**Background**

Integrators who build unloading cells for injection moulding machines need a floor-mounted six-axis industrial robot arm with a hollow wrist. Hoses hung outside the wrist snag on moulds and stop the cell. The integrators buy on yearly framework orders, and their own fitters service the arms.

**Goals**

- Carry 20 kg, tool included, with wrist moments of 44, 44 and 22 N m on axes 4, 5 and 6.
- Reach at least 1,600 mm from the first axis to the wrist centre.
- Turn at least 300 degrees on the first axis and tilt the wrist at least 110 degrees each way with the first tool on.
- Reach 150 deg/s on the three main axes and 320 deg/s on the wrist axes.
- Repeat within 0.1 mm.
- Have a passage at least 40 mm across through forearm and wrist, for all cables and hoses that run there.
- Change tools unattended. The first tool lifts flat mouldings of up to 2 kg by vacuum, which the cell supplies along with compressed air.

**Constraints**

- 1,500 arms a year, at a works cost of at most EUR 15,000 with the first tool and without the cabinet.
- At most 300 kg with the first tool; lifted into the cell by crane.
- The last 500 mm behind the tool flange, held straight, must enter a mould opening 220 mm wide.
- Existing floor plates: four M16 anchors on a 300 mm square, with 12 mm dowels midway between the front pair and midway between the rear pair.
- Existing cabinet: 200 V three-phase servo supply, 24 V for brakes, one size 24 B heavy-duty plug.
- IP54, three-shift duty. The arm holds its load when power fails.
- Safety to ISO 10218-1, with mechanical end stops on the three main axes.
- The maker is a machinery builder with machining, grinding, sheet-metal, welding, paint and assembly shops. Foundries, forges, moulders, extruders, gear cutters, heat treaters and rubber firms are within normal supply.

The designer's answer:

**What the stretched arm asks of the shoulder**

I start with the arm held out level. I put the shoulder 150 mm in front of the first axis and 525 mm up, with a 790 mm lower arm and a wrist centre 835 mm along the forearm. The forearm axis lies 250 mm above the elbow axis. Reach is 150 + 790 + √(835² + 250²) = 1,812 mm.

The load gives J2 20 × 9.81 × 1.66 = 326 N m, plus the 44 N m allowed at the wrist. I estimate the moving links at 101 kg, centred 0.8 m out, which adds 793 N m and brings J2 to about 1,160 N m. A counterweight 400 mm behind the shoulder would need 148 kg to balance only half of that, and the arm would pass 300 kg. So the motor carries it all.

A 2.5 kW servo gives 9 N m. At 0.85 efficiency the ratio must be at least 1,160 / (9 × 0.85) = 152. A bought cycloidal reducer of 161:1 gives 1,225 N m, and 6,000 rpm would still allow 224 deg/s; I rate the axis at 175. J3 needs about 440 N m: 215 from the load and 57 × 9.81 × 0.4 = 224 from the links past it. A 1.1 kW motor gives 3.6 × 161 × 0.85 = 493 N m, rated 490.

J1 lifts nothing but swings about 200 kg m² at full stretch (20 kg at 2.0 m, 101 kg of links at about 1.1 m). Its peak of 2,450 N m brings that to 195 deg/s (3.4 rad/s) in 3.4 × 200 / 2,450 = 0.28 s. I use the J2 motor again, at 140:1.

Every motor has a spring brake. J2's holds 14 × 161 = 2,250 N m and J3's 6 × 161 = 970, both about twice the need.

**Where the cables go**

With a motor on the J1 axis, the harness would have to wind round the outside through 340 degrees. I set the motor 106 mm off centre, and its pinion drives a centre gear and a hollow reducer. A steel pipe of 52 mm bore keeps the harness out of the grease. The harness is clamped above the pipe and tied below it, so it twists over 645 mm.

Hollow reducers on J2 and J3 would hide the rest, but the cost aim speaks against two more of them. There the harness runs outside, in a conduit along the lower arm's rear edge, with a loop at each joint.

The J3 motor crosses the arm's middle plane. With the forearm axis at elbow height it would block the rear entry for the tool lines, which is why that axis is raised. J4 then has a hollow hub on two 80 × 110 angular-contact bearings, 42 mm apart. Forearm and wrist (27 kg at 0.38 m), the load (20 kg at 0.58 m) and its 44 N m put about 260 N m on them, or 260 / 0.042 = 6.2 kN each, against a static rating of 31 kN. A lock nut sets their preload.

**A wrist that enters the mould**

The tilting body takes 105 mm of width. A 400 W motor on the J5 axis adds 128 mm, which makes 233 before any reducer and misses the 220 mm opening. Motors behind the elbow with shafts down the middle would fill the passage. So both wrist motors lie inside the forearm, one behind the other, beside a 50 mm bore pipe. A 15 mm shaft takes the J6 drive past the J5 motor.

Spur pairs and hypoid pinions lead to two ring gears stacked on the J5 axis. The larger one tilts the body at 75:1. The smaller one turns the flange through a cross shaft and a mitre pair, at 51:1 in all. Finished width is 186 mm. Three hollow precision reducers would do the same work at a higher price; lapped gear sets and one motor size for J4, J5 and J6 serve the cost aim.

J4 and J5 give 1.3 × 75 × 0.72 = 70 N m against 44. J6 is rated 40 against 22. A 4 mm hardened pin keys each mitre gear. The one at 17 mm radius bears 9.8 kN × 0.017 = 167 N m, above the 1.9 × 50.75 = 96 N m that the brake can hold.

Repeatability depends on play, so each hypoid mesh is set with a shim picked by gauge, and the wrist pinions run in preloaded taper rollers.

**Links and how they are made**

The lower arm is a hollow box of about 139 × 93 mm with 8 mm walls. Under J2's peak of 3,060 N m its middle, with a section modulus of about 120 cm³, sees about 25 MPa, so stiffness decides. The same section in aluminium would bend 2.4 times as far (170 against 70 GPa). I take ductile iron there and in the turret, and cast iron for the base. Past the elbow every kilogram loads J2 and J3, so elbow, forearm and wrist are aluminium.

These links are hollow, and 1,500 a year suits sand casting, cored where a room can't be drawn. It asks for 1.2 degrees of draft and some stock on faces to be machined. The forearm cover is open and thin, so it is die-cast. The covers over the J2, J3 and J4 motors are moulded ABS with 3 mm walls. Spur gears are hobbed and case-hardened, shafts and hubs turned and ground, sheet pieces laser-cut, and gaskets die-cut from foam.

**Stops, tool and lines**

On J1 to J3 a polyurethane buffer on a pressed-in pin meets a bolted steel dog. J1's peak torque puts 2,450 / 0.151 = 16 kN on it. A crash at full speed is meant to bend the dog, which is then replaced. At full stretch J1 brings 0.5 × 200 × 3.4² = 1,160 J, but its dog is laid out for 900 J and must be stronger.

The flange keeps its 50 mm bore, with eight M4 threads round it and a 54 mm spigot. A bought changer rated 25 kg carries a beam with four suction cups. They hold 4 × 24 = 96 N against a 20 N moulding. Tool and moulding put about 30 N m on J5.

On the cell's pump alone, the cups would lose their grip soon after power fails. So a kit for the cell's vacuum line comes with the first tool. From the pump to the arm's inlet it has a check valve, a 10-litre tank and a valve that vents the cups only while it has current. A check valve nearer the cups would keep them from letting go. Between 0.6 and 0.3 bar of vacuum the tank can take in 10 × 0.3 = 3 litres of leaked air, and at half their vacuum the cups still hold 96 / 2 = 48 N. An upright moulding hangs on friction, about half of that, or 24 N against 20, so the tool needs larger cups.

The cables of the J5 and J6 motors share the pipe with the tool lines and leave it near its front end. Power and signals enter the base through one 24 B connector, and three air lines enter beside it.

**Building and servicing it**

The base gets its pipe first. The turret comes down with its reducer and is bolted from below. J2's drive and the lower arm follow. The elbow is built on the bench with the forearm and joined to the arm. The wrist is also a bench unit, with both motors: it is shimmed, run, laid into the forearm's open side and drawn back onto two dowels. A fitter can exchange it the same way, once the tool lines are drawn out. Encoder batteries sit behind a small lid on the base.

**Check against the brief**

Some changes that I ask for are not yet in the model: it still lacks the lifting frame, the stronger J1 dog, the larger cups, splash covers in the base and a longer J3 cable loop. The vacuum kit, which stands in the cell, is not in the model either.

- Wrist moments: met, with 70, 70 and 40 N m of rated torque. Payload: to be tested at full stretch, where J2 has only about 5% in hand on estimated link masses.
- Reach: met, 1,812 mm.
- J1 travel: met, 340 degrees. Wrist tilt: met, 122 degrees each way with the tool on; the drive allows 140, and the controller must keep tool and arm apart.
- Speed: met, 175 deg/s on the slowest main axis and 360 on the slowest wrist axis.
- Repeatability, IP54 and three-shift life: to be tested. For IP54, the base connector's contacts, the encoder batteries and their fuse first need covers against splashes through the open cable pipe.
- Passage: met, 50 mm, shared with two motors' cables as far as their exit.
- Mould opening: met, 186 mm.
- Tool change: the changer's 25 kg covers 7 kg of tool and moulding; its moment rating and a stand for the parked tool are still to be settled. 2 kg mouldings: open until the larger cups are chosen; the grip in fast moves is to be tested.
- Mass: met, 255 kg with the tool. Crane lifting, without the tool: missed. Two eyes are not safe enough, as the centre of mass hangs only 44 mm below the line between them and a wrong pose or a knock can tip the arm over on the hook. Before release the turret needs a bolt-on lifting frame that reaches out past the elbow and takes slings on all sides of the centre of mass; the lifting pose must still be kept, and the lift tested. The frame's shape, its seats on the turret, its strength under 250 kg and the slings' way past the arm have still to be worked out.
- Floor plate and size of the cabinet plug: met; the plug's pin layout must be matched to the cabinet's.
- Holding without power: met for the axes by brake torque; the cups hold only as long as the vacuum in the kit's tank lasts, and then drop the moulding. How long it holds against leaks at the cups is to be tested. The buyer must still say how long is enough, which sets the tank's size.
- End stops: fitted on all three axes, with J1's dog to be strengthened; their crash behaviour and the rest of ISO 10218-1 are to be tested.
- Cost: not costed; this must be done before release. Solid reducers on J2 and J3, the geared wrist and the shared motor sizes serve it.

Some weak spots remain. J1's bearing limits J2 to 2,250 N m in normal cycles, so only an emergency stop may use its full peak. The J3 cable loop bends to about 28 mm radius with the forearm folded far back, where 37 would be usual, so I expect it to wear first. This stays open: the loop must be made longer, then flex-tested. The flange is not an ISO pattern, so tools drilled for one need an adapter.

design.py (build123d, millimetres) builds the pieces and their assembly, and ends with product, the parts list, where each made piece names the folder of its shop programs. Its other words: bodies: what moves as one, the first standing still; joins: how the copies of a body hold; joints: a tree, each at 0 in the pose drawn; couples: gears, screws, belts and cables; order: each copy with the way it comes from, and how far; show: about six seconds of the product at work; stands: false if it is held, hung or bolted down; mounted: what a wall, door or bench holds; yearly: how many are made in a year; spec: the ratings, loads, sizes and flows of such a product; drives: what moves each axis; tools: tool points with their payload; harnesses: wires and cables with their ends, holds and runs, cut to length; tolerances: datums, sizes and fits that matter, by piece. Part 1 of 5:

FILE: design.py
"""Six-axis hollow-wrist handling robot, 20 kg, with tool changer and suction tool."""

import math
from collections import defaultdict, namedtuple
from functools import cache

from build123d import *


# Each link has a frame of its own: x forward, y to the robot's left, z up when all axes are at zero.
# A side ("+Y") and a level name a face; (u, v) on it are the two other coordinates, in the order x, y, z.
# A grip is the thickness under a screw's head.
# An outline is a ring of circles (u, v, radius), anticlockwise, joined by tangents; a negative radius is hollow.

# ---- Axes
SHOULDER = (150, 525)
ARM_LENGTH, ELBOW_OFFSET, FOREARM_LENGTH, WRIST_LENGTH = 790, 250, 835, 100
POSE = {"J1": -4, "J2": -14, "J3": 85, "J4": 0, "J5": -68, "J6": 0}
TRAVEL = {"J1": (-170, 170), "J2": (-100, 160), "J3": (-230, 100), "J4": (-200, 200), "J5": (-140, 140), "J6": (-270, 270)}
PASSAGE = 50  # clear bore from the elbow to the flange
CENTRE, J3_AT, J4_AT, J5_AT = (0, 0), (0, ARM_LENGTH), (0, ELBOW_OFFSET), (FOREARM_LENGTH, 0)

# ---- Shop standards
DRAFT, STOCK, LEAD_IN, OVERRUN = 1.2, 3, 0.5, 0.5
FIT, COVER_FIT, DOWEL_FIT = 0.04, 0.15, 0.05  # play of spigots, of covers and of a dowel's free end
REDUCER_FIT = 0.04  # the large seats of the reducers are cut to the middle of H8
PRESS, RUBBER_PRESS = 0.02, 0.2  # interference of pressed rings and dowels, and of seals and grommets
NIP, SHIM = 0.2, 0.5  # a clamped ring stands proud by NIP; a shim is picked by gauge, to the mounting distance marked on its gear set
SLOPE = math.tan(math.radians(DRAFT))
PITCH = {3: 0.5, 4: 0.7, 5: 0.8, 6: 1, 8: 1.25, 10: 1.5, 12: 1.75}
CLEAR = {3: 3.4, 4: 4.5, 5: 5.5, 6: 6.6, 8: 9, 10: 11, 12: 13.5}
HEAD = {3: 5.5, 4: 7, 5: 8.5, 6: 10, 8: 13, 10: 16, 12: 18}
SINK = {3: 6.5, 4: 8, 5: 9.5, 6: 11, 8: 14.5, 10: 18, 12: 20}
HEX_KEY = {3: 2.5, 4: 3, 5: 4, 6: 5, 8: 6, 10: 8, 12: 10}
KEY = {11: 4, 16: 5, 19: 6}  # DIN 6885 width for each shaft
Bolts = namedtuple("Bolts", "m places")


def polar(radius, angle, about=CENTRE):
    return about[0] + radius * math.cos(math.radians(angle)), about[1] + radius * math.sin(math.radians(angle))


def circle_of(count, pcd, about=CENTRE, first=None):
    """Evenly spaced places, which straddle the u axis unless the first angle is given."""
    return [polar(pcd / 2, (180 / count if first is None else first) + k * 360 / count, about) for k in range(count)]


def grid(us, vs):
    return [(u, v) for u in us for v in vs]


def corners(points, radius=None):
    """The outline of a polygon (u, v) or (u, v, radius) with rounded corners."""
    ring = []
    for before, here, after in zip(points[-1:] + points[:-1], points, points[1:] + points[:1]):
        r, p = here[2] if len(here) > 2 else radius, Vector(*here[:2])
        a, b = (Vector(*before[:2]) - p).normalized(), (Vector(*after[:2]) - p).normalized()
        middle = p + (a + b) * (r / abs(a.cross(b).Z))
        ring.append((middle.X, middle.Y, math.copysign(r, b.cross(a).Z)))
    return ring


def oblong(u0, u1, v0, v1, radius):
    return corners([(u0, v0), (u1, v0), (u1, v1), (u0, v1)], radius)


def disc(d, at=CENTRE):
    return [(*at, d / 2)]


def inset(outline, by):
    return [(u, v, r - by) for u, v, r in outline]


# ---- Bought drives and bearings
Motor = namedtuple("Motor", "square spigot pcd m flange stator brake encoder rotor shaft shoulder tip socket")
LARGE = Motor(square=110, spigot=95, pcd=130, m=8, flange=12, stator=135, brake=45, encoder=36, rotor=62, shaft=19, shoulder=12, tip=32, socket=28)
MEDIUM = Motor(square=80, spigot=70, pcd=90, m=6, flange=8, stator=112, brake=38, encoder=28, rotor=44, shaft=16, shoulder=8, tip=30, socket=22)
SMALL = Motor(square=60, spigot=50, pcd=70, m=5, flange=8, stator=74, brake=30, encoder=24, rotor=32, shaft=11, shoulder=13, tip=24.5, socket=18)
MOTOR_SPIGOT = 3
Reducer = namedtuple("Reducer", "rim body output spigot flange nose face case_bolts output_bolts")
J2_REDUCER = Reducer(rim=221, body=182, output=160, spigot=38, flange=18, nose=33, face=41,
                     case_bolts=Bolts(10, circle_of(16, 202)), output_bolts=Bolts(12, circle_of(12, 130)))
J3_REDUCER = Reducer(rim=165, body=134, output=110, spigot=9, flange=18, nose=52, face=63,
                     case_bolts=Bolts(6, circle_of(16, 151)), output_bolts=Bolts(10, circle_of(9, 86)))
J1_RIM, J1_BODY, J1_SPIGOT, J1_CARRIER, J1_INPUT, J1_FLANGE = 250, 216, 210, 180, 96, 24
REDUCER_GROOVE, J1_GROOVE = -6, 2  # where the O-ring's groove starts, from the flange
Ring = namedtuple("Ring", "bore outer width")
CENTRE_BEARING, J4_BEARING, WRIST_BEARING = Ring(80, 100, 10), Ring(80, 110, 16), Ring(70, 90, 10)
J4_PINION_BEARING, SHAFT_BEARING = Ring(12, 32, 10), Ring(12, 28, 8)
# The wrist pinions thrust with 2.4 kN at rated torque and 5.7 kN at peak, so each runs in two taper roller bearings of 19 kN.
# The cross shaft has the same pair, back to back; the outer one takes 7 kN at the peak torque of J6.
TAPER_ROLLER_BEARING_BORE = 17  # bore
TAPER_ROLLER_BEARING_OD = 40  # outside diameter
TAPER_ROLLER_BEARING_T = 13.25  # width in all, back to back
TAPER_ROLLER_BEARING_B = 12  # width of the inner ring
TAPER_ROLLER_BEARING_CW = 11  # width of the outer ring
TAPER_ROLLER_BEARING_RI = 1  # inner ring: corner radius at the back, smallest
TAPER_ROLLER_BEARING_RO = 1.0  # outer ring: corner radius at the back, smallest
TAPER_ROLLER_BEARING_ROLLER = 5.4  # roller diameter, middle
TAPER_ROLLER_BEARING_N = 14  # rollers
TAPER_ROLLER_BEARING_ANGLE = 13.134  # outer raceway from the axis
TAPER_ROLLER_BEARING_LEAN = 11.054  # roller axis from the shaft's axis
TAPER_ROLLER_BEARING_APEX = -66.056  # height where the cones meet
TAPER_ROLLER_BEARING_S = 74.325  # from there to the roller's middle
TAPER_BEARING, TAPER_SHIM = Ring(TAPER_ROLLER_BEARING_BORE, TAPER_ROLLER_BEARING_OD, TAPER_ROLLER_BEARING_T), Ring(28, 40, 1)
PIPE_SEAL, J4_SEAL, WRIST_SEAL, FLANGE_SEAL, SHAFT_SEAL = Ring(60, 80, 8), Ring(90, 110, 12), Ring(75, 90, 8), Ring(55, 63, 5), Ring(15, 23, 3)
CORD, GROOVE_DEPTH, GROOVE_WIDTH = 2, 1.6, 2.8  # O-rings, squeezed by a fifth
GASKET_FREE, GASKET = 1.5, 1  # foam gaskets are squeezed by a third, down to steel rings at the screws
GASKET_STOPS = {4: Ring(4, 8, GASKET), 5: Ring(5, 10, GASKET)}

# ---- Gears
Gear = namedtuple("Gear", "module teeth width")
J1_PINION, J1_WHEEL, J1_SPLINE = Gear(2, 22, 20), Gear(2, 84, 16), Gear(1.5, 51, 16)
J1_JOURNAL, J1_WHEEL_AT = 30, 50  # along the centre gear
J4_PINION, J4_WHEEL = Gear(1.5, 40, 12), Gear(1.5, 60, 10)
WRIST_PINION, WRIST_WHEEL, MITRE = Gear(1, 24, 12), Gear(1, 42, 10), Gear(2, 40, 8)
GEAR_HUB, PINION_HUB = 17, 1.5  # a gear bears on an inner ring by its hub alone: diameter, and length on the wrist pinions
DRIVE_PIN, PIN_SLOT_PLAY = 4, 0.3  # a pilot centres each bolted wrist gear, and one hardened m6 pin, good for 9.8 kN in shear, keeps it from slipping
BACKLASH = 0.06  # of the module, on each gear
Hypoid = namedtuple("Hypoid", "ratio inner outer head reach")
J4_HYPOID, J5_HYPOID, J6_HYPOID = Hypoid(50, 104, 140, 22, 81), Hypoid(43, 80, 104, 16, 69), Hypoid(29, 52, 74, 12, 92)
HYPOID_DEPTH = 1.6
J1_RATIO, J2_RATIO, J3_RATIO = 36.75, 161, 161


def centres(a, b):
    return a.module * (a.teeth + b.teeth) / 2


# ---- Base
FOOT, FOOT_HIGH, BASE_WALL = 343, 20, 7
FOOT_DOWELS = grid((-150, 150), (0,))
ANCHOR_HOLE, ANCHORS = 18, grid((-150, 150), (-150, 150))  # for M16 anchor bolts
ANCHOR_SEAT, ANCHOR_CUTTER = 18, (grid((-174, 174), (-174, 174)), 100, 6)  # their seats, and the places, diameter and width of the cut
ANCHOR_ROOM, NICHE_TOP = 25, 120  # the niches over the rear two, for bolt and spanner
BASE_ROWS = [(-8, (206, 80), 95, -100, 100, 152), (70, (216, 84), 98, -112, 118, 160),
             (225, (252, 101), 135, -116, 138, 160)]  # z, front corner, side from and to, rear and side half widths
BASE_REAR, BASE_SIDE, LEDGE, NECK, NECK_BORE, NECK_FOOT, NECK_TOP = -200, 162, 290, 266, 244, 282, 326
DECK_UNDER, J1_SEAT, J1_FACE, J1_GLAND = 250, 282, 362, 104
NECK_DRAIN, J1_DRAIN = (0, 291.5), ("-X", -145, (22, 272), 10)  # water leaves the neck outward, and grease from under the reducer
J1_CARRIER_BOLTS, DECK_HOLES = Bolts(12, circle_of(9, 140)), [polar(70, a) for a in range(-160, 160, 40)]  # the reducer's face closes the fixture's holes
J1_CASE_BOLTS, J1_BOLT_FACE = Bolts(10, circle_of(16, 233, first=101.25)[:14]), 253  # the gap is for the motor's pinion
PIPE_BORE, PIPE_FLANGE, PIPE_FOOT, PIPE_TOP, PIPE_BOLTS = 52, 92, 252, 420, Bolts(5, circle_of(4, 77))
PIPE_SEAT, PIPE_FLANGE_THICK, PIPE_GROOVE = J1_SEAT - 13, 3.5, -9
PLATE, PANEL, CONNECTOR_PLATE, REAR_WINDOW = 3, 5, oblong(-104, 104, 80, 214, 8), oblong(-84, 84, 98, 196, 14)
CONNECTOR_BOLTS = Bolts(5, grid((-95, 0, 95), (88, 206)))
SOCKET_AT, SOCKET_SIZE, SOCKET_CUTOUT = (16, 134), (120, 43), (108, 35)  # heavy-duty connector, size 24 B
SOCKET_BOLTS = Bolts(4, grid((-65, 65), (-16, 16)))
SOCKET_HIGH, HOOD_HIGH, GLAND_HIGH, INSERT, INSERT_DEEP = 29, 80, 24, oblong(-52, 52, -16, 16, 2), 22
AIR_PORTS = Bolts(12, grid((-68,), (120, 146, 172)))
PANEL_EARTH, FUSE_BOLT, FUSE_HOLDER = Bolts(5, [(-16, 178)]), Bolts(3, [(64, 170)]), (26, 12, 14)
STAY, STAY_TOE, STAY_AT, STAY_BOLTS = (30, 100, 32), 10, (22, 182), Bolts(5, grid((-9, 9), (0,)))  # foot, arm and width
BATTERY_AT, BATTERY_LID, BATTERY_BOX = (-58, 128), oblong(-49, 49, -43, 43, 6), (58, 64, 18)
BATTERY_WINDOW = oblong(-33, 33, -36, 36, 6)
BATTERY_BOLTS, BOX_BOLTS = Bolts(5, [(-42, -12), (42, -12)]), Bolts(3, [(0, -15), (0, 15)])
EARTH_BOLTS, RATING_PLATE = Bolts(8, [(14, 140), (32, 152)]), oblong(-93, -18, 197, 215, 2)
EARTH_PAD = [(*at, 10) for at in EARTH_BOLTS.places]  # milled, and masked when the base is painted
EARTH_FACE = (163, grid((215, 62, 2), (BASE_SIDE + ANCHOR_CUTTER[1] / 2,)), 34)  # upper level, path and height of the cut
SIDE_BOSS, SIDE_BOSS_DEEP = 15, 18  # the side wall is thick only behind its screws

# ---- Stops and mastering
# One to three degrees past each limit of J1, J2 and J3, a buffer on a pressed pin meets a steel dog, which bears the drive's peak torque.
# A blow at full speed bends the dog, which takes up the energy (900 J on J1 at 36 kN, 800 J on J2 at 27 to 43 kN) and is then renewed.
BUFFER, STOP_PIN, STOP_PIN_DEEP, STOP_HEAD, STOP_BOSS = Ring(22, 32, 18), 20, 28, (26, 3), 44
STOP_PRESS = 0.035  # H7/s6
J1_STOP_AT, J2_STOP_AT, J3_STOP_AT = (151, 0), (-83, 145), (-30, 685)  # in the base and the lower arm
Dog = namedtuple("Dog", "outline thick bolts grip at")
J1_DOG = Dog(corners([(2, -52), (34, -52), (34, -15, 11), (114, -7), (114, 7), (34, 15, 11), (34, 52), (2, 52)], 2), 25,
             Bolts(12, grid((18,), (-37, 37))), 13, (0, 398))
J2_FINGER = [(48, -18), (58, -11, 11), (115, -3), (118, 6.5), (58, 14, 11), (48, 18)]
J2_DOG = Dog(corners(J2_FINGER + [(-u, *rest) for u, *rest in J2_FINGER[::-1]], 2), 25,
             Bolts(12, grid((-36, -12, 12, 36), (0,))), 13, (SHOULDER[0], 394))
# The corner of the turret's plate is cut back to the dog's seat, which leaves buffer and rear finger ten degrees of free way.
J2_DOG_SEAT, J2_DOG_PAD = -108, oblong(98, 202, 377, 411, 6)
J2_DOG_ROOM = corners([(32, 336), (230, 336), (230, 440), (-25, 440), (32, 384.5, 3)], 11)
J3_DOG = Dog(corners([(0, -43), (16, -43), (16, -10, 11), (52, -8), (52, 8), (16, 10, 11), (16, 43), (0, 43)], 2), 25,
             Bolts(10, grid((-31, 31), (12.5,))), 16, (106, 17))
# A 6 mm pin through two holes sets J1 and J2 to zero and J3 to 45 degrees. J4, J5 and J6 are at zero where their witness marks meet.
WITNESS = (2, 0.5)
MASTER_PIN, J1_MASTER, J2_MASTER, J3_MASTER = 6, polar(140, 235), polar(119, 126), [polar(95, 275, J3_AT), polar(95, 275 + 45)]

# ---- Turret
TURRET_PARTING, TURRET_INNER, TURRET_OUTER = -55, -36, -100
TURRET_PLATE_TOP, TURRET_DECK, GEAR_ROOF, TURRET_REAR, DOG_PAD = 398, 412, 390, -136, 56
TURRET_PLATE = corners([(133, TURRET_PARTING, 100), (128, 128, 124), (-128, 128, 124), (-133, TURRET_PARTING, 100), (-131, -128, 40), (131, -128, 40)])
TURRET_WALL = corners([(-98, 376, 10), (222, 376, 25), (265, 470, 80), (265, 653, 118), (-22, 653, 50), (-90, 560, 70)])
TURRET_POCKET = corners([(-76, 420), (24, 420), (24, 610), (-28, 610), (-72, 550)], 14)
MOTOR_DECK = corners([(99, TURRET_PARTING, 8), (93, 158, 12), (-24, 158, 12), (-27, 62, 20), (-60, 30, 30), (-63, TURRET_PARTING, 8)])
MOTOR_PAD = oblong(SHOULDER[0] - 58, SHOULDER[0] + 58, SHOULDER[1] - 58, SHOULDER[1] + 58, 8)
J1_MOTOR_AT = polar(centres(J1_PINION, J1_WHEEL), 72)
# Transport pose: tool off, J2 at -5 and J3 at 95, the rest at zero. The centre of mass then hangs 44 plumb under the line between the eyes.
EYES = [((SHOULDER[0], -68), 650), ((-62, 102), 434)]
TURRET_PLUGS = [("+Z", TURRET_PLATE_TOP - 1, (-66, 56), 8),
                *(("+Y", TURRET_INNER - 2, (SHOULDER[0], z), 21) for z in (450, 600))]  # grease into J1, and into and out of J2
TURRET_CLAMP_SEAT, FIXTURE_HOLES = (-90, (-60, 505), 215), [(-112, -100), (-105, 50), (117, 0), (105, 50)]
TURRET_LUGS, LUG = [(-104, 431), (-99, 550)], 20  # on the rear edge, for the user's cable clamps: x of the face, and z
AXIS_STAY, AXIS_STAY_BOLTS, AXIS_CLAMP_LEVEL = (46, 66, 40), Bolts(6, grid((-10, 10), (0,))), 452  # foot, arm and width
TURRET_GATE = oblong(48, 112, 652.5, 680, 11)
COVER_WALL, EAR, EAR_CUP, EAR_HIGH, COVER_LIP = 3, 16, 12, 12, 635
COVER_CORNER = COVER_WALL / 2  # radius in the inside corners of the plastic covers
TURRET_COVER = [(TURRET_INNER, corners([(-70, 404), (198, 404), (262, 484), (262, 566), (186, 652), (-70, 652)], 46)),
                (222, corners([(-50, 410), (178, 410), (236, 478), (236, 588), (192, 638), (-50, 638)], 46))]
TURRET_COVER_OPENING = [(TURRET_INNER - 1, -14, 135), (48, -9, 143), (74, 6, 143), (223, 15, 157)]  # y, x of the rear and of the lower edge
TURRET_COVER_BOLTS, TURRET_COVER_ROOTS = Bolts(5, [(148, 394), (176, 394), (-22, 634)]), [(148, 408), (176, 408), (-7, 642)]
LIP_CUP_END = (-16.5, 641.5, 2)  # the top ear is cored out up to the lip

# ---- Lower arm
ARM_INNER, ARM_PARTING, ARM_OUTER, ARM_FLOOR, ARM_WALL, ARM_SEAT = -135, -156, -230, -162, 8, 6
ARM_OUTLINE = [(*CENTRE, 108), (98, 197, -110), (663, 370, -700), (194, 570, -200), (*J3_AT, 90), (924, 375, 1100)]
ARM_CROWN = [(-178, -130), (-178, -40), (-183, 50), (-203, 150), (-223, 260), (ARM_OUTER, 400), (-223, 540),
             (-203, 650), (-183, 750), (-178, 830), (-178, 900)]  # y and z of the swelling outer face
ARM_HEADS = [(CENTRE, 200, 176, J2_REDUCER), (J3_AT, 160, 128, J3_REDUCER)]  # place, pad and recess diameters
ARM_WELLS, WELL_FLOOR = [(CENTRE, 100), (J3_AT, 60)], -146  # the seats are relieved in the middle, where the fixture holds them
ARM_GLANDS, ARM_PLUG = (108, 70), (8, 1, 8)  # O-rings round the wells; thread, pitch and length of the plugs in the fixture's holes
ARM_FIXTURE = [circle_of(2, well - 34, at, 0) for at, well in ARM_WELLS]
ARM_BOSSES, ARM_BOSS = [(-116, 571), (-133, 513), (-144, 337), (-141, 275)], 28
ARM_PANEL = corners([(-144, 183), (-46, 183), (-60, 291), (-122, 291), (-122, 256, 17), (-151, 256)], 5)  # raised, for the maker's plate
ARM_PANEL_FACE = ARM_INNER - 0.5
CORE_HOLE, CORE_HOLES = 46, [(-85, 619), (-102, 400), (-82, 200)]
ARM_STOPS = {"J2": (CENTRE, J2_STOP_AT, J2_MASTER), "J3": (J3_AT, J3_STOP_AT, J3_MASTER[0])}
ARM_GATE = oblong(-30, 30, -130, 1.5 - ARM_OUTLINE[0][2], 5)
CLIP_BORE, CLIP_REACH, CLIP_TAB, CLIP_FACE = 48, 42, 2, -227
ARM_CLIPS = [((-160, 277), 198), ((-119, 651), 160)]  # place of the screw, and the way to the harness

# ---- Elbow
ELBOW_PARTING, ELBOW_INNER, ELBOW_OUTER = 150, -48, -78
CASE_REAR, CASE_FRONT, CASE_SIDE, CASE_UNDER, CASE_BORE = 128, 300, 81, 122, 148
CASE_PROFILE = [(CASE_REAR - STOCK, 117), (ELBOW_PARTING, 120), (192, 118), (265, 90), (CASE_FRONT + STOCK, 70)]  # x, radius
CASE_PAD, CASE_PAD_FRONT = oblong(-46, 46, 340, 372, 6), 186  # the flat on top of the J4 case
ELBOW_WEB = [(*CENTRE, 83), (ELBOW_PARTING, -58, 30), (252, 40, 30), (262, 150, 16), (146, 152, 16), (110, 106, -19)]
SHELF, SHELF_LEVELS = corners([(-48, -70), (ELBOW_PARTING + 6, -76), (ELBOW_PARTING + 6, 60), (100, 58), (-48, -8)], 6), (69, 86)
SHELF_HOLE, SHELF_TAPS = (92, -22), Bolts(6, [(-25, -30), (30, -30), (30, 5)])
SHELF_EDGE_TAPS, SHELF_NOTCH = [((0, 77.5), 11), ((48, 77.5), 33)], oblong(76, 90, 42, 70, 6.5)  # in its edge: place and level
REAR_COVER, REAR_COVER_THICK, REAR_COVER_BOLTS = 232, 8, Bolts(5, circle_of(8, 208))
LINER_RIM, LINER_MOUTH, LINER_BOLTS = 108, 78, Bolts(3, circle_of(4, 96))
J4_PINION_AT, J4_MOTOR_OFF = (200, 42), (21, 72)
J4_RING_ROOM, J4_RING_ROOM_DEEP = J4_HYPOID.outer + 4, 64  # a clearance cut keeps the cast wall off the ring gear; it need not clean up
J4_BEARINGS, HUB_REAR, HUB_BORE, HUB_FLANGE, HUB_SPIGOT = (228, 270), 176, 52, 128, 70
HUB_THICK, HUB_GRIP, HUB_PILOT, J4_RING_BORE = 14, 6, 77, 54
HUB_NUT, HUB_PITCH, HUB_THREAD, HUB_RELIEF = Ring(80, 105, 15), 2, 16, 4  # bearing lock nut, size 16, on M80 x 2
J4_RING_BOLTS, HUB_BOLTS = Bolts(6, circle_of(8, 65)), Bolts(8, circle_of(8, 110))
PINION_CASE = corners([(-57, -55), (57, -55), (67, 50), (59, 111), (-17, 111), (-57, 42)], 12)
PINION_CASE_DEEP, PINION_CASE_ROOF, PINION_LID, PINION_TUBE, PINION_TUBE_HIGH, PINION_GLAND = 38, 10, 4, 48, 58, 54
PINION_CASE_BOLTS, PINION_LID_BOLTS = Bolts(6, [(-46, -44), (46, -44), (57, 30), (-45, 34)]), Bolts(5, [(-7, 102), (49, 102)])
PINION_ROOM, PINION_CASE_GATE = [(*CENTRE, 48.5), (*J4_MOTOR_OFF, 33.5)], oblong(-30, 30, -85, -54, 11)
ELBOW_PLUGS = [("+Y", ELBOW_INNER, (-53, 0), 20), ("+Y", ELBOW_INNER, (0, -52), 20), ("+X", CASE_FRONT - 4, (10, 158), 11),
               ("+Z", 368, (172, -20), 19), ("-Y", -114, (172, 238), 18)]  # J3 grease in and out; J4 oil drain, filler and level
J3_COVER = [(ELBOW_INNER, corners([(-68, -64), (66, -64), (96, -44), (138, 63), (-68, 63)], 15)),
            (137, corners([(-62, -57), (60, -57), (87, -39), (129, 55), (-62, 55)], 13))]
J3_COVER_BOLTS, J3_NOTCH = Bolts(5, [(-75, 0), (56, -72), (124, 0)]), oblong(SHELF_HOLE[0] - 22, SHELF_HOLE[0] + 22, 48, 77, 6)
J4_COVER = [(CASE_SIDE, corners([(124, 78), (162, 36), (266, 36), (300, 76), (300, 240), (276, 268), (200, 268), (172, 244)], 14)),
            (128, corners([(150, 84), (182, 42), (258, 42), (297, 80), (297, 238), (273, 264), (202, 264), (177, 241)], 12)),
            (170, corners([(182, 104), (194, 90), (276, 90), (290, 104), (290, 228), (268, 250), (200, 250), (182, 234)], 9))]
J4_COVER_BOLTS, J4_FLUTES = Bolts(4, [(184, 238), (290, 214), (290, 134)]), (135, 0, 0)
GLAND, GLAND_FLANGE, GLAND_FACE, GLAND_AT = Ring(9, 14, 4), 19, 134, (CASE_SIDE + 9.5, 129)  # the J4 motor's leads enter the cover by it
SHUT_OFF = math.tan(math.radians(3))  # draft of the gland's porch, where the mould's halves shut on each other
BRACKET_THICK, BRACKET_CLAMP, BRACKET_BOLTS = 5, ((11, 190), 55), Bolts(6, [(152, 124), (178, 116)])
BRACKET_HOLES, BRACKET_WINDOW = Bolts(5, [(-18, 235), (-28, 222), (-40, 194), (-37, 181)]), (0, 219)
BRACKET = corners([(188, 102), (194, 122), (62, 164), (62, 198), (24, 282), (-23, 269), (-64, 162), (-52, 141), (-34, 150), (-22, 168), (14, 168), (30, 152)],
                  4)

# ---- Forearm
FOREARM_REAR, FOREARM_FRONT, FOREARM_SIDE, FOREARM_TOP = 316, 680, 70, 125
FOREARM_ROWS = [(FOREARM_REAR - 6, 70, 66, 4, 64), (345, 70, 66, 4, 64), (440, 70, 46, 30, 30), (570, 70, 46, 30, 30),
                (FOREARM_FRONT + 6, 65, 45, 30, 30)]  # x, half width, belly radius, shoulder's y and radius
FOREARM_ROOM, THROUGH_PIPE = 55, Ring(PASSAGE, 56, FOREARM_FRONT - FOREARM_REAR - 5)  # half width of the motors' room, and the pipe beside it
PIPE_EXIT, PIPE_EXIT_ANGLE, EXIT_GROMMET = 625, -52, Ring(12, 25, 3)  # where the cables of J5 and J6 leave the pipe
END_GASKET, END_GAP = 6, 3.6  # foam between the cover's open end and the wrist plate
FOREARM_COVER_BOLTS = Bolts(4, grid((330, 466), (-63, 63)) + grid((622,), (-62, 62)))
PINION_Y, PINION_Z = 96, 23
J6_LIFT = 3  # the J6 drive lies so much further out, and its pinion's neck passes 1.9 over the J5 ring's teeth at their full depth
J5_PINION_AT, J6_PINION_AT = (PINION_Y, PINION_Z), (PINION_Y + J6_LIFT, -PINION_Z)
MOTOR_Y, SHAFT_Y = (y - centres(WRIST_PINION, WRIST_WHEEL) for y, _ in (J5_PINION_AT, J6_PINION_AT))
J5_MOTOR_AT, SHAFT_AT, J6_MOTOR_AT = (MOTOR_Y, PINION_Z), (SHAFT_Y, -PINION_Z), (SHAFT_Y, centres(WRIST_PINION, WRIST_PINION) - PINION_Z)
TRANSFER_REAR, TRANSFER_FOOT, TRANSFER_WALL, TRANSFER_GRIP, LID = 490, SHAFT_Y - SMALL.square / 2, 10, 43, 12
PINION_LONG = PINION_HUB + WRIST_PINION.width
TRANSFER_LONG = 2 * (SMALL.shoulder + PINION_HUB) + WRIST_PINION.width - LID  # the two pinions in it mesh over their whole width
TRANSFER_BOLTS = Bolts(6, grid((8, TRANSFER_LONG - 8), (-47, 47)))
TRANSFER_LID_BOLTS = Bolts(4, grid((SHAFT_Y - 21, SHAFT_Y + 21), (-36, 12)))
TRANSFER_CASE, TRANSFER_LID = oblong(TRANSFER_FOOT, TRANSFER_FOOT + SMALL.square, -53.5, 53.5, 1), oblong(SHAFT_Y - 28, SHAFT_Y + 28, -43, 24, 5)
TRANSFER_DOWELS, TRANSFER_TIE, KEY_BACK = [(SHAFT_Y - 22, -12), (SHAFT_Y + 22, -8)], (20, 20), 5.75
TRANSFER_POCKET = 4.2  # depth of the room for the head of the drive shaft's rear screw
TRANSFER_PLUGS = [("+Y", TRANSFER_FOOT + SMALL.square, (18, z), 16) for z in (-14, 3)]  # grease in and out
SHAFT_GUARD, GUARD_RECESS, GUARD_PLAY = (24, 30), 2, 0.2  # bore and outside; it sits in the wrist plate and stops short of the rear bearing
SHAFT_SHOULDER = SMALL.shoulder - SHAFT_BEARING.width  # from the outer face of plate or lid to the bearing
SHAFT_BAR, SHAFT_LONG = SHAFT_SEAL.bore, FOREARM_FRONT - TRANSFER_REAR - TRANSFER_LONG - LID + 2 * SMALL.tip

# ---- Wrist
WRIST_REAR, WRIST_PARTING, WRIST_INNER, WRIST_OUTER, WRIST_HEAD = FOREARM_FRONT + LID, 80, 68, 122, 130
WRIST_TOP = FOREARM_TOP + 2
WRIST_FLANGE, GEAR_FLOOR, PINION_SEAT, RING_ROOM = 14, 715, 776, 108
WRIST_PLATE = [(116, -53, 10), (116, 53, 10), (30, 34, 30), (*CENTRE, 45), (30, -34, 30)]
WRIST_BOLTS, WRIST_DOWELS = Bolts(8, grid((20,), (-48, 48)) + grid((-24,), (-26.5, 26.5))), [(2, -42), (2, 42)]
PLATE_BOLTS = Bolts(5, [(116, -55), (116, 55), (52, -52)])
KEEPER, KEEPER_AT, KEEPER_SLANT = Ring(24, 45, 6), (PINION_Y + J6_LIFT / 2, 0), math.degrees(math.atan(J6_LIFT / (2 * PINION_Z)))
KEEPER_EARS = circle_of(2, 102, KEEPER_AT, KEEPER_SLANT - 90)
KEEPER_BOLTS = Bolts(5, circle_of(2, 30, KEEPER_AT, KEEPER_SLANT) + KEEPER_EARS)
CAP_THICK, CAP_BOLTS = 7, Bolts(4, circle_of(6, 118))
RETAINER, RETAINER_THICK, RETAINER_GRIP, RETAINER_BOLTS = 112, 10, 5.5, Bolts(4, circle_of(8, 101))
BODY_INNER, BODY_FACE, BODY_REAR, BODY_FRONT, MITRE_ROOM, MITRE_FLOOR = 26, 48, 22, 72, 86, 31.5
J5_HUB_BOLTS, J5_RING_PCD, CROSS_PCD = Bolts(5, circle_of(8, 98, first=0)[1:]), 58, 34
J5_RING_BOLTS, CROSS_BOLTS = Bolts(4, circle_of(12, J5_RING_PCD)), Bolts(4, circle_of(8, CROSS_PCD))
J5_RING_AT, J5_HUB_FLANGE, J5_HUB_GRIP = WRIST_INNER + WRIST_BEARING.width, 9, 3.5
J5_RING_PILOT, J5_RING_GRIP, PULLER_HOLES = 48, 5, Bolts(4, circle_of(2, 38))
J5_RING_PIN, CROSS_PIN = polar(J5_RING_PCD / 2, 90), polar(CROSS_PCD / 2, 90)
MITRE_LAND, TOOTH_FLOOR = 34.5, 32.5  # the floor of the cross shaft's gear room stands higher over the flange's rear seal
WRIST_PLUG, PLATE_PLUG, BODY_PLUG = ("+X", FOREARM_LENGTH + 63, (94, 0), 10), ("-X", 0, (108, 0), LID), ("-Y", -54, (46, 0), 13)
CROSS_FOOT, CROSS_FLANGE, CROSS_SQUARE, CROSS_GAP, J6_BOSS = 40, 44, 14, 9, 17
CROSS_GRIP, CROSS_SEAT, CROSS_JOURNAL = 4, 49, TAPER_BEARING.bore + PRESS / 2  # both cones are pressed on
J6_RING_AT = CROSS_SEAT + 2 * TAPER_BEARING.width + CROSS_GAP
FLANGE_D, FLANGE_TUBE, FLANGE_PCD, FLANGE_SPIGOT = 90, 56, 63, (54, 3)
# The 50 mm bore leaves no room for the face of ISO 9409-1-63; a tool goes on by an adapter, as this one does by its frame.
TOOL_BOLTS, TOOL_PIN = Bolts(4, circle_of(8, FLANGE_PCD)), polar(FLANGE_PCD / 2, 90)  # hollow-wrist tool face: spigot, eight M4 and a 4 mm pin
MITRE_SINK, MITRE_BOLTS = 16, Bolts(4, [polar(FLANGE_PCD / 2, a) for a in (0, 45, 135, 180, 225, 315)])
MITRE_GRIP, MITRE_PIN = 22, polar(FLANGE_PCD / 2, 270)

# ---- Tool
TOOL_FRAME, TOOL_FRAME_WALL = (60, 100, 100), 8
CHANGER, CHANGER_SPIGOT, CHANGER_HALF, CHANGER_BOLTS = 110, 74, 43, Bolts(6, circle_of(4, 92))
CHANGER_PIN = polar(46, 25)
ADAPTER, ADAPTER_THICK, ADAPTER_BOLTS = 90, 12, Bolts(6, grid((-32, 32), (-14, 14)))
BEAM, BEAM_BOLTS, BEAM_HOLES = (410, 25, 50), Bolts(8, [(0, -14), (0, 14)]), grid((36, 88, 173), (17,))
ADAPTER_AT = TOOL_FRAME[0] + 2 * CHANGER_HALF
BEAM_AT = ADAPTER_AT + ADAPTER_THICK
HEAD_PLATE = corners([(478, -205), (602, -205), (602, 108), (478, 108), (478, 48), (412, 48), (374, 24), (398, -30), (478, -30)], 6)  # with its gusset along the beam
HEAD_THICK, HEAD_BOLTS = 6, Bolts(6, [*grid((520, 548), (-13, 13)), (534, 0)])
HEAD_HOLES = Bolts(6, grid((492, 588), (-52, 28)) + grid((520, 540, 560), (-92,)))
STEMS, STEM_LONG, VALVE_AT = grid((508, 578), (-150, 62)), 80, 360
TOOL_PORTS = [Rot(0, 0, a) * Pos(CHANGER / 2 + boss, 0, 20) * Rot(0, 90, 180) for a, boss in ((98, 29), (40, 3), (0, 3), (-36, 3), (-72, 3))]
MASTER_PORTS = [Rot(0, 0, a) * Pos(CHANGER / 2 + boss, 0, 31) * Rot(0, 90, 0) for a, boss in ((90, 24), (13, 3), (-22, 3))]
ELBOW_MOUTH, VALVE_MOUTH = (20, 0, 15), (22, 0, 24)

# ---- Small bought parts
END_SCREW, INPUT_GEAR, INPUT_TIP, DRAW_BOLT_AT = {11: 4, 16: 5, 19: 6}, 32, 26, 8
WHEEL_LONG = {J4_HYPOID: 14, J5_HYPOID: 20, J6_HYPOID: 20}
MOUNT_HIGH, MOUNT_BRIDGE = 10, -12
CLIP_CENTRE, CLIP_BAND = (CLIP_REACH, -CLIP_BORE / 2), 20
GRIP_BORE, GRIP_RIM, GRIP_LIP, GRIP_CUFF, GRIP_SQUEEZE = 16, 54, 3, 22, 0.4  # the rubber ends of the conduit, on a bundle of 17.4
Clamp = namedtuple("Clamp", "bore long high pitch")  # DIN 3015-1, groups 2 and 3; they close on bundles of 17.4 and 21.5
ARM_CLAMP, AXIS_CLAMP, CLAMP_WIDE, CLAMP_COVER = Clamp(16, 42, 33, 26), Clamp(20, 50, 36, 33), 30, 3
AXIS_STAY_AT = (AXIS_CLAMP.high / 2 + AXIS_STAY[0] - STAY_TOE, AXIS_CLAMP_LEVEL)
TOOL_GLAND, TOOL_GLAND_NUT, TOOL_GLAND_PITCH, TOOL_GLAND_THREAD = Ring(9, 22, 20), Ring(20, 24, 3), 1.5, 10
CELL, CELLS = (14.5, 50.5), [(y, 13) for y in (-22.5, -7.5, 7.5, 22.5)]
END_PLATES = {4: ("Small end plate", 14, 3, 12), 6: ("Large end plate", 24, 4, 16)}  # for each screw: piece, diameter, thickness, screw's length
BUTTON_HEAD = (10.5, 3.3, 4)  # ISO 7380 M6: diameter, height and key; on the J1 pinion it runs clear of the reducer's spigot
SHIMS = {12: 18, 17: 24}  # DIN 988, bore and outside
EARTH_WASHER, SEAL_WASHER = Ring(5.3, 10, 1), Ring(4.5, 7, 1)
STEM_NUT = Ring(10, 16, 5)  # thread, flats, height
PANEL_NUT_D, PANEL_NUT_PITCH, PANEL_NUT_AF, PANEL_NUT_T = 12, 1, 17, 4


# ======== Sketches and machined features
# Every machined feature is noted in CUTS, from which the programs are written.
Drilled = namedtuple("Drilled", "name side level places d depth through thread pitch reamed sink")
Seat = namedtuple("Seat", "name side level at steps leads")
SpigotEnd = namedtuple("SpigotEnd", "name side level at d lead")
Milled = namedtuple("Milled", "name side level outline high island")
BackFaced = namedtuple("BackFaced", "name side level places d width")
RimFaced = namedtuple("RimFaced", "name side level path high d width")
Turned = namedtuple("Turned", "outside inside")
Groove = namedtuple("Groove", "d start width")
Threaded = namedtuple("Threaded", "d pitch start length")
Teeth = namedtuple("Teeth", "gear start")
Keyway = namedtuple("Keyway", "width reach")
CUTS = []


def spot(side, level, at=CENTRE):
    u, v = at
    return Vector({"X": (level, u, v), "Y": (u, level, v), "Z": (u, v, level)}[side[-1]])


def sign(side):
    return -1 if side[0] == "-" else 1


def on(side, level, at=CENTRE, turn=0):
    """A place on a face: z points out of it, and x lies at the angle turn from u toward v."""
    return Plane(spot(side, level, at), spot(side, 0, polar(1, turn)), spot(side, sign(side))).location


def moved(places, by):
    return [(p[0] + by[0], p[1] + by[1], *p[2:]) for p in places]


def about(bolts, at):
    return Bolts(bolts.m, moved(bolts.places, at))


def arcs(outline):
    """Start, middle and end of the arc that each circle gives to an outline."""
    normals = [math.degrees(math.atan2(b[1] - a[1], b[0] - a[0]) - math.acos((a[2] - b[2]) / math.dist(a[:2], b[:2])))
               for a, b in zip(outline, outline[1:] + outline[:1])]
    for (u, v, r), start, end in zip(outline, normals[-1:] + normals[:-1], normals):
        swept = (end - start) % 360 if r > 0 else -((start - end) % 360)
        yield [polar(r, start + swept * part, (u, v)) for part in (0, 0.5, 1)]


def sketch(outline, side="Z", level=0):
    if len(outline) == 1:
        return Face(Wire.make_circle(outline[0][2], Plane(on(side[-1], level, outline[0][:2]))))
    bends = [[spot(side, level, p) for p in arc] for arc in arcs(outline)]
    return Face(Wire([edge for a, b in zip(bends, bends[1:] + bends[:1]) for edge in (Edge.make_three_point_arc(*a), Edge.make_line(a[2], b[0]))]))


def polygon(points, side="Z", level=0):
    return Face(Wire.make_polygon([spot(side, level, p) for p in points]))


def prism(outline, axis, start, end, mode=Mode.ADD):
    return extrude(sketch(outline, axis, start), end - start, dir=spot(axis, 1), mode=mode)


def edges_at(shape, axis, level):
    return [e for e in shape.edges() if all(abs((e @ t).dot(spot(axis, 1)) - level) < 1e-3 for t in (0, 0.5, 1))]


def drafted(outline, axis, parting, ends, edge=0, slope=SLOPE):
    """A cast body that is widest at the parting and narrows to one or two rounded ends."""
    with BuildPart() as body:
        loft([sketch(inset(outline, abs(level - parting) * slope), axis, level) for level in sorted([parting, *ends])], ruled=True)
        if edge:
            fillet([e for level in ends for e in edges_at(body.part, axis, level)], edge)
    return body.part


def roof(axis, start, end, pull, parting, reach):
    """The room between two levels along axis, with draft along the pull; the levels hold at reach from the parting."""
    third, far = next(a for a in "XYZ" if a not in (axis, pull)), reach + 60
    rim = [(start + 60 * SLOPE, -far), (start - reach * SLOPE, 0), (start + 60 * SLOPE, far),
           (end - 60 * SLOPE, far), (end + reach * SLOPE, 0), (end - 60 * SLOPE, -far)]
    return Solid.extrude(Face(Wire.make_polygon([spot(axis, a) + spot(pull, parting + p) + spot(third, -1000) for a, p in rim])), spot(third, 2000))


def slab(outline, axis, start, end, pull, parting, reach):
    """A cast plate that stands across the parting, so that its two faces have the draft."""
    with BuildPart() as body:
        prism(outline, axis, start - 10, end + 10)
        add(roof(axis, start, end, pull, parting, reach), mode=Mode.INTERSECT)
    return body.part


def round_cut(side, level, places, profile):
    """Takes a turned shape, given as (radius, depth), out of the piece at each place."""
    tool = Solid.revolve(polygon([(0, -profile[0][1]), *((r, -z) for r, z in profile), *([(0, -profile[-1][1])] if profile[-1][0] else [])], "Y"), 360, Axis.Z)
    add([on(side, level, at) * tool for at in places], mode=Mode.SUBTRACT)


def drill_point(d, depth, angle=140):
    return [(d / 2, depth), (0, depth + d / 2 * math.tan(math.radians(90 - angle / 2)))]


def drilled(name, side, level, places, d, depth, reamed=False, through=True):
    CUTS.append(Drilled(name, side, level, places, d, depth, through, None, None, reamed, None))
    end = [(d / 2, depth)] if through else [(d / 2, depth), (d / 2 - 0.1, depth), *drill_point(d - 0.2, depth + 1)]
    round_cut(side, level, places, [(d / 2, 0), *end])


def jig_hole(name, side, level, at, d, depth):
    """A hole that ends in the point of a twist drill."""
    CUTS.append(Drilled(name, side, level, [at], d, depth, False, None, None, False, None))
    round_cut(side, level, [at], [(d / 2, 0), *drill_point(d, depth, 118)])


def bolt_holes(name, side, level, bolts, depth, sink=0):
    """Clearance holes; the heads bear at level, in counterbores that stand sink above it."""
    CUTS.append(Drilled(name, side, level, bolts.places, CLEAR[bolts.m], depth, True, None, None, False, sink and (SINK[bolts.m], sink)))
    head = [(SINK[bolts.m] / 2, -sink), (SINK[bolts.m] / 2, 0)] if sink else []
    round_cut(side, level, bolts.places, [*head, (CLEAR[bolts.m] / 2, 0), (CLEAR[bolts.m] / 2, depth)])


def counterbores(name, side, level, bolts, sink):
    """Seats for the heads, on holes that are drilled from the other side."""
    CUTS.append(Drilled(name, side, level, bolts.places, 0, 0, False, None, None, False, (SINK[bolts.m], sink)))
    round_cut(side, level, bolts.places, [(SINK[bolts.m] / 2, -sink), (SINK[bolts.m] / 2, 0)])


def tapped(name, side, level, bolts, depth, through=False, pitch=None, spot_face=None):
    """Tapped holes, if need be in a spot face (diameter, height)."""
    m, pitch = bolts.m, pitch or PITCH[bolts.m]
    CUTS.append(Drilled(name, side, level, bolts.places, m - pitch, depth, through, m, pitch, False, spot_face))
    head = [(spot_face[0] / 2, -spot_face[1]), (spot_face[0] / 2, 0)] if spot_face else []
    core = [] if through else [((m - pitch) / 2, depth), *drill_point(m - pitch, depth + 2 * pitch)]
    round_cut(side, level, bolts.places, [*head, (m / 2, 0), (m / 2, depth), *core])


def plug_port(name, side, level, at, depth, sunk=7):
    tapped(name, side, level, Bolts(10, [at]), depth, through=True, pitch=1, spot_face=sunk and (18, sunk))


def witness_mark(side, level, at):
    jig_hole("witness mark", side, level, at, *WITNESS)


def back_faces(name, side, level, places, d, width):
    """Seats behind a flange, which a disc cutter reaches from the flange's edge."""
    CUTS.append(BackFaced(name, side, level, places, d, width))
    round_cut(side, level, places, [(d / 2, 0), (d / 2, width)])


def rim_face(name, side, level, path, high, d, width):
    """An upright face behind a flange, which the rim of a disc cutter finishes along the path; at its first point the cutter passes the flange."""
    CUTS.append(RimFaced(name, side, level, path, high, d, width))
    extrude(sketch([(*at, d / 2) for at in path[1:]], side, level), high, dir=spot(side, sign(side)), mode=Mode.SUBTRACT)


def seat(name, side, level, at, steps, leads=None):
    """A stepped bore (diameter, depth) with a lead-in at its mouth; leads gives {diameter: lead-in} for each further step that a seal or spigot enters."""
    leads, profile, top = {steps[0][0]: LEAD_IN, **(leads or {})}, [], 0
    CUTS.append(Seat(name, side, level, at, steps, leads))
    for d, depth in steps:
        mouth = [(d / 2 + leads[d], top), (d / 2, top + leads[d])] if d in leads else [(d / 2, top)]
        profile, top = [*profile, *mouth, (d / 2, depth)], depth
    round_cut(side, level, [at], profile)


def spigot_end(name, side, level, at, d, lead):
    """The lead-in on the end of a milled spigot."""
    CUTS.append(SpigotEnd(name, side, level, at, d, lead))
    edge = polygon([(d / 2 - lead - 1, 1), (d / 2 + 1, 1), (d / 2 + 1, -lead - 1)], "Y")
    add(on(side, level, at) * Solid.revolve(edge, 360, Axis.Z), mode=Mode.SUBTRACT)


def milled(name, side, level, outline, high=10, island=None):
    """A face or pocket: all that stands above level within the outline is milled away, but for a round island."""
    CUTS.append(Milled(name, side, level, outline, high, island))
    floor = sketch(outline, side, level) - sketch(island, side, level) if island else sketch(outline, side, level)
    extrude(floor, high, dir=spot(side, sign(side)), mode=Mode.SUBTRACT)


def motor_bolts(motor, at=CENTRE):
    return Bolts(motor.m, circle_of(4, motor.pcd, at))


def motor_seat(name, side, level, at, motor, hole, wall, thread):
    seat(name + " spigot", side, level, at, [(motor.spigot, MOTOR_SPIGOT + GROOVE_DEPTH), (hole, wall + OVERRUN)])
    tapped(name + " screws", side, level, motor_bolts(motor, at), thread, through=thread == wall)


def clamp_bolts(clamp, at=CENTRE, way=0):
    """The two screws of a clamp whose bundle runs at the angle way."""
    return Bolts(6, circle_of(2, clamp.pitch, at, way + 90))


def stepped(steps, start, way, edge):
    """(radius, z) along steps (diameter, length) or cones (diameter, length, end diameter), with the outer corners chamfered."""
    points, z = [], start
    for k, (d, length, *cone) in enumerate(steps):
        r0, r1 = d / 2, (cone[0] if cone else d) / 2
        rise = edge if k == 0 else min(edge, way * (r0 - points[-1][0]))
        fall = edge if k == len(steps) - 1 else min(edge, way * (r1 - steps[k + 1][0] / 2))
        points += [(r0 - way * rise, z), (r0, z + rise)] if rise > 0.1 and not cone else [(r0, z)]
        z += length
        points += [(r1, z - fall), (r1 - way * fall, z)] if fall > 0.1 and not cone else [(r1, z)]
    return [p for p, q in zip(points, [None] + points) if not q or math.dist(p, q) > 1e-6]


def turned(outside, inside=(), start=0, edge=LEAD_IN):
    """A turned body along z; inside is a list of steps, or the diameter of a plain bore."""
    length = sum(step[1] for step in outside)
    skin, bore = stepped(outside, start, 1, edge), stepped([(inside, length)] if isinstance(inside, (int, float)) else inside, start, -1, edge)
    CUTS.append(Turned(skin, bore))
    revolve(polygon(skin + (bore[::-1] or [(0, start + length), (0, start)]), "Y"), Axis.Z)


def groove(d, start, width, over):
    CUTS.append(Groove(d, start, width))
    revolve(polygon([(d / 2, start), (over / 2 + 0.1, start), (over / 2 + 0.1, start + width), (d / 2, start + width)], "Y"), Axis.Z, mode=Mode.SUBTRACT)


def o_ring_groove(d, middle):
    groove(d - 2 * GROOVE_DEPTH, middle - GROOVE_WIDTH / 2, GROOVE_WIDTH, d)


def tip_diameter(gear):
    return gear.module * (gear.teeth + 2)

def gear_sketch(gear, level, play=BACKLASH, over=0):
    """Involute teeth of 20 degrees, one of them on +x; over makes tip and root larger."""
    pitch, pressure = gear.module * gear.teeth / 2, math.radians(20)
    base, root, tip = pitch * math.cos(pressure), pitch - 1.25 * gear.module + over, pitch + gear.module + 0.05 + over

    def half(r):
        angle = math.acos(min(base / r, 1))
        return math.degrees((math.pi / 2 - play) / gear.teeth + math.tan(pressure) - pressure - math.tan(angle) + angle)

    def point(r, angle):
        return spot("Z", level, polar(r, angle))

    edges, step, foot = [], 360 / gear.teeth, max(base, root)
    for middle in (k * step for k in range(gear.teeth)):
        for way in (-1, 1):
            edges.append(Edge.make_three_point_arc(*(point(r, middle + way * half(r)) for r in (foot, (foot + tip) / 2, tip))))
            if foot > root:
                edges.append(Edge.make_line(point(root, middle + way * half(root)), point(foot, middle + way * half(root))))
        edges.append(Edge.make_line(point(tip, middle - half(tip)), point(tip, middle + half(tip))))
        edges.append(Edge.make_line(point(root, middle + half(root)), point(root, middle + step - half(root))))
    return Face(Wire(edges))


def teeth(gear, start):
    CUTS.append(Teeth(gear, start))
    extrude(sketch(disc(tip_diameter(gear) + 2), "Z", start) - gear_sketch(gear, start), gear.width, dir=(0, 0, 1), mode=Mode.SUBTRACT)


def keyway(bore, length):
    CUTS.append(Keyway(KEY[bore], bore / 2 + KEY[bore] / 2 - 0.2))
    Box(CUTS[-1].reach, KEY[bore], length, align=(Align.MIN, Align.CENTER, Align.MIN), mode=Mode.SUBTRACT)


def key_floor(shaft):
    return shaft / 2 - KEY[shaft] / 2 - 0.5


def key_outline(shaft, middle, length):
    return [(0, middle + way * (length - KEY[shaft]) / 2, KEY[shaft] / 2) for way in (-1, 1)]


def key_seat(shaft, middle, length=10):
    milled("key seat", "+X", key_floor(shaft), key_outline(shaft, middle, length), shaft / 2 - key_floor(shaft) + 0.1)


# ======== Base
def base_row(front, side_from, side_to, rear, side):
    half = [(*front, 24), (side_from, side, 24), (side_to, side, 24), (BASE_REAR - 2, rear, 14)]
    return corners([(front[0] + front[1] * SLOPE, 0, 100), *half, (BASE_REAR - 2 - rear * SLOPE, 0, 100), *[(x, -y, r) for x, y, r in half[::-1]]])


def base_sections(wall=0):
    """The faceted body, and the shoulder that gathers it into the round neck."""
    rows = [(z, base_row(*row)) for z, *row in BASE_ROWS]
    ways = [math.degrees(math.atan2(arc[1][1] - v, arc[1][0] - u)) for arc, (u, v, _) in zip(arcs(rows[-1][1]), rows[-1][1])]
    rows.append((NECK_FOOT + 5, [(*polar(14, way), LEDGE / 2 - 14) for way in ways]))
    return [sketch(inset(outline, wall), "Z", z - wall) for z, outline in rows]


def anchor_niches(wall=0):
    """Room over the rear anchor bolts; with wall, what it takes from the room inside"""
    x, y = ANCHORS[1][0] + ANCHOR_ROOM, ANCHORS[1][1] - ANCHOR_ROOM
    with BuildPart() as niche:
        extrude(polygon([(y - 10, -20), (y + 60, -20), (y + 60, NICHE_TOP + wall + 30), (y - 10, NICHE_TOP + wall - 5)], "X", -260), 160, dir=(1, 0, 0))
        prism(inset(corners([(x, y), (x + 80 * SLOPE, y + 80), (-280, y + 80), (-280, y)], 12), -wall), "Z", -20, 200, Mode.INTERSECT)
    return [niche.part, niche.part.mirror(Plane.XZ)]


@cache
def base_skin():
    with BuildPart() as skin:
        loft(base_sections(), ruled=True)
        add(roof("Z", -20, NECK_FOOT + 1.8, "Y", 0, LEDGE / 2), mode=Mode.INTERSECT)
        add(anchor_niches(), mode=Mode.SUBTRACT)
        half = FOOT / 2
        add(slab(corners([(half + 4, 0, 100), (half, half), (-half, half), (-half - 4, 0, 100), (-half, -half), (half, -half)], 20),
                 "Z", -9, FOOT_HIGH, "Y", 0, half))
        add(slab(disc(NECK + 4), "Z", NECK_FOOT - 5, NECK_TOP + 2 * STOCK, "Y", 0, NECK / 2))
        prism(disc(LEDGE), "Z", NECK_TOP + STOCK, NECK_TOP + 20, Mode.SUBTRACT)  # the core forms the top, without draft
        prism(disc(STOP_BOSS, J1_STOP_AT), "Z", NECK_FOOT - 20, NECK_FOOT + STOCK)
        add(roof("Z", -2, NECK_TOP + 10, "Y", 0, half), mode=Mode.INTERSECT)
        for pad, stock in ((inset(moved(BATTERY_LID, BATTERY_AT), -1), 0), (EARTH_PAD, STOCK), (RATING_PLATE, 0)):
            add(drafted(pad, "Y", BASE_SIDE - 4, [BASE_SIDE + stock]))
    return skin.part


@cache
def base_core():
    """The room inside, with its openings below, above, behind and at the side"""
    with BuildPart() as core:
        loft(base_sections(BASE_WALL), ruled=True)
        prism(disc(600), "Z", FOOT_HIGH - 4, DECK_UNDER, Mode.INTERSECT)
        prism(oblong(BASE_REAR - 20, BASE_REAR + 16, -150, 150, 6), "Z", 54, 230, Mode.SUBTRACT)
        for boss in (EARTH_PAD, *(disc(SIDE_BOSS, at) for at in moved(BATTERY_BOLTS.places, BATTERY_AT))):
            add(drafted(boss, "Y", BASE_SIDE, [BASE_SIDE - SIDE_BOSS_DEEP], 3), mode=Mode.SUBTRACT)
        add(anchor_niches(BASE_WALL), mode=Mode.SUBTRACT)
        add(slab(disc(250), "Z", -40, FOOT_HIGH, "Y", 0, 125))
        prism(disc(PIPE_BORE), "Z", DECK_UNDER - 5, NECK_TOP)
        add(slab(disc(NECK_BORE), "Z", J1_SEAT + 12, NECK_TOP + 40, "Y", 0, NECK_BORE / 2))
        add([drafted(disc(18, at), "Z", NECK_TOP, [J1_SEAT - 6], 2) for at in DECK_HOLES])
        add(slab(REAR_WINDOW, "X", BASE_REAR - 40, BASE_REAR + 25, "Y", 0, 84))
        add(drafted(moved(BATTERY_WINDOW, BATTERY_AT), "Y", BASE_SIDE - 25, [BASE_SIDE + 30]))
    return core.part


def make_base():
    with BuildPart() as base:
        add(base_skin())
        add(base_core(), mode=Mode.SUBTRACT)
        drilled("fixture holes", "+Z", J1_SEAT - 6, DECK_HOLES, CLEAR[6], J1_SEAT - DECK_UNDER)
        milled("mounting face", "-Z", 0, oblong(-250, 250, -215, 215, 42))
        drilled("anchor holes", "-Z", 0, ANCHORS, ANCHOR_HOLE, FOOT_HIGH + 2)
        drilled("dowel holes", "-Z", 0, FOOT_DOWELS, 12, 10, reamed=True, through=False)
        back_faces("anchor seats", "-Z", ANCHOR_SEAT, *ANCHOR_CUTTER)
        milled("top of the neck", "+Z", NECK_TOP, disc(NECK + 90))
        milled("neck and ledge", "+Z", NECK_FOOT, disc(NECK + 110), NECK_TOP - NECK_FOOT, island=disc(NECK))
        milled("deck", "+Z", J1_SEAT + 6, disc(J1_BODY + 10), 8)
        seat("reducer and pipe seats", "+Z", J1_SEAT + 6, CENTRE,
             [(J1_CARRIER + REDUCER_FIT, 6), (J1_GLAND, 6 + GROOVE_DEPTH), (PIPE_FLANGE + 2, J1_SEAT + 6 - PIPE_SEAT), (PIPE_SEAL.bore, J1_SEAT + 7 - DECK_UNDER)],
             {PIPE_SEAL.bore: 1})
        bolt_holes("reducer bolts", "+Z", J1_SEAT, J1_CARRIER_BOLTS, J1_SEAT - DECK_UNDER)
        counterbores("reducer bolts", "-Z", J1_BOLT_FACE, J1_CARRIER_BOLTS, 4)
        tapped("pipe screws", "+Z", PIPE_SEAT, PIPE_BOLTS, 12)
        drilled("stop pin", "+Z", NECK_FOOT, [J1_STOP_AT], STOP_PIN, NECK_FOOT - DECK_UNDER, reamed=True)
        drilled("mastering hole", "+Z", NECK_FOOT, [J1_MASTER], MASTER_PIN, 10, reamed=True, through=False)
        plug_port("J1 grease outlet", *J1_DRAIN, sunk=30)
        jig_hole("way for the grease", *J1_DRAIN[:3], 9, 106)
        drilled("way for water", "-X", -NECK / 2, [NECK_DRAIN], 8, 22)
        milled("connector face", "-X", BASE_REAR, oblong(-180, 180, 62, 260, 42))
        tapped("connector plate screws", "-X", BASE_REAR, CONNECTOR_BOLTS, 11)
        tapped("battery lid screws", "+Y", BASE_SIDE, about(BATTERY_BOLTS, BATTERY_AT), 11)
        rim_face("earth pad", "-Z", *EARTH_FACE, *ANCHOR_CUTTER[1:])
        tapped("earth bolts", "+Y", BASE_SIDE, EARTH_BOLTS, SIDE_BOSS_DEEP, through=True)
    return base.part


def make_cable_pipe():
    """Keeps the harness out of the J1 grease"""
    below = PIPE_SEAT - PIPE_FOOT
    with BuildPart() as pipe:
        turned([(PIPE_SEAL.bore - FIT, below), (PIPE_FLANGE, PIPE_FLANGE_THICK), (PIPE_SEAL.bore, PIPE_TOP - PIPE_FOOT - below - PIPE_FLANGE_THICK)],
               PIPE_BORE, start=-below, edge=1)
        o_ring_groove(PIPE_SEAL.bore, PIPE_GROOVE)
        bolt_holes("flange screws", "-Z", 0, PIPE_BOLTS, PIPE_FLANGE_THICK)
    return pipe.part


def make_connector_plate():
    with BuildPart() as plate:
        with BuildSketch():
            add(sketch(CONNECTOR_PLATE))
            with Locations(SOCKET_AT):
                RectangleRounded(*SOCKET_CUTOUT, 3, mode=Mode.SUBTRACT)
            with Locations(CONNECTOR_BOLTS.places):
                Circle(CLEAR[CONNECTOR_BOLTS.m] / 2, mode=Mode.SUBTRACT)
            with Locations(AIR_PORTS.places):
                Circle(AIR_PORTS.m / 2 + 0.2, mode=Mode.SUBTRACT)
        extrude(amount=PANEL)
        for name, bolts in (("socket screws", about(SOCKET_BOLTS, SOCKET_AT)), ("cable stay", about(STAY_BOLTS, STAY_AT)),
                            ("earth", PANEL_EARTH), ("fuse holder", FUSE_BOLT)):
            tapped(name, "+Z", PANEL, bolts, PANEL, through=True)
    return plate.part


def bent_stay(size, thick, bolts):
    foot, arm, wide = size
    with BuildPart() as stay:
        with BuildSketch(Plane.YZ):
            with Locations((STAY_TOE - foot, 0)):
                Rectangle(foot, thick, align=Align.MIN)
                Rectangle(thick, arm, align=Align.MIN)
        extrude(amount=wide / 2, both=True)
        heel, root = stay.edges().filter_by(Axis.X).sort_by_distance((0, STAY_TOE - foot, 0))[:2]
        fillet(heel, 2 * thick)
        fillet(stay.edges().filter_by(Axis.X).sort_by_distance(root.center())[0], thick)
        add([Solid.make_cylinder(CLEAR[bolts.m] / 2, thick, Plane((*at, 0))) for at in bolts.places], mode=Mode.SUBTRACT)
    return stay.part


def make_cable_stay():
    """The harness is tied to it below the J1 pipe"""
    return bent_stay(STAY, PLATE, STAY_BOLTS)


def make_axis_stay():
    """Its clamp holds the harness on the J1 axis, so that it hangs clear of the pipe and twists over its whole length in the base"""
    with BuildPart() as stay:
        add(bent_stay(AXIS_STAY, PANEL, AXIS_STAY_BOLTS))
        tapped("clamp screws", "-Y", STAY_TOE - AXIS_STAY[0], clamp_bolts(AXIS_CLAMP, (0, -TURRET_INNER)), PANEL, through=True)
    return stay.part


def make_battery_lid():
    with BuildPart() as lid:
        with BuildSketch():
            add(sketch(BATTERY_LID))
            for bolts in (BATTERY_BOLTS, BOX_BOLTS):
                with Locations(bolts.places):
                    Circle(CLEAR[bolts.m] / 2, mode=Mode.SUBTRACT)
        extrude(amount=PLATE)
    return lid.part
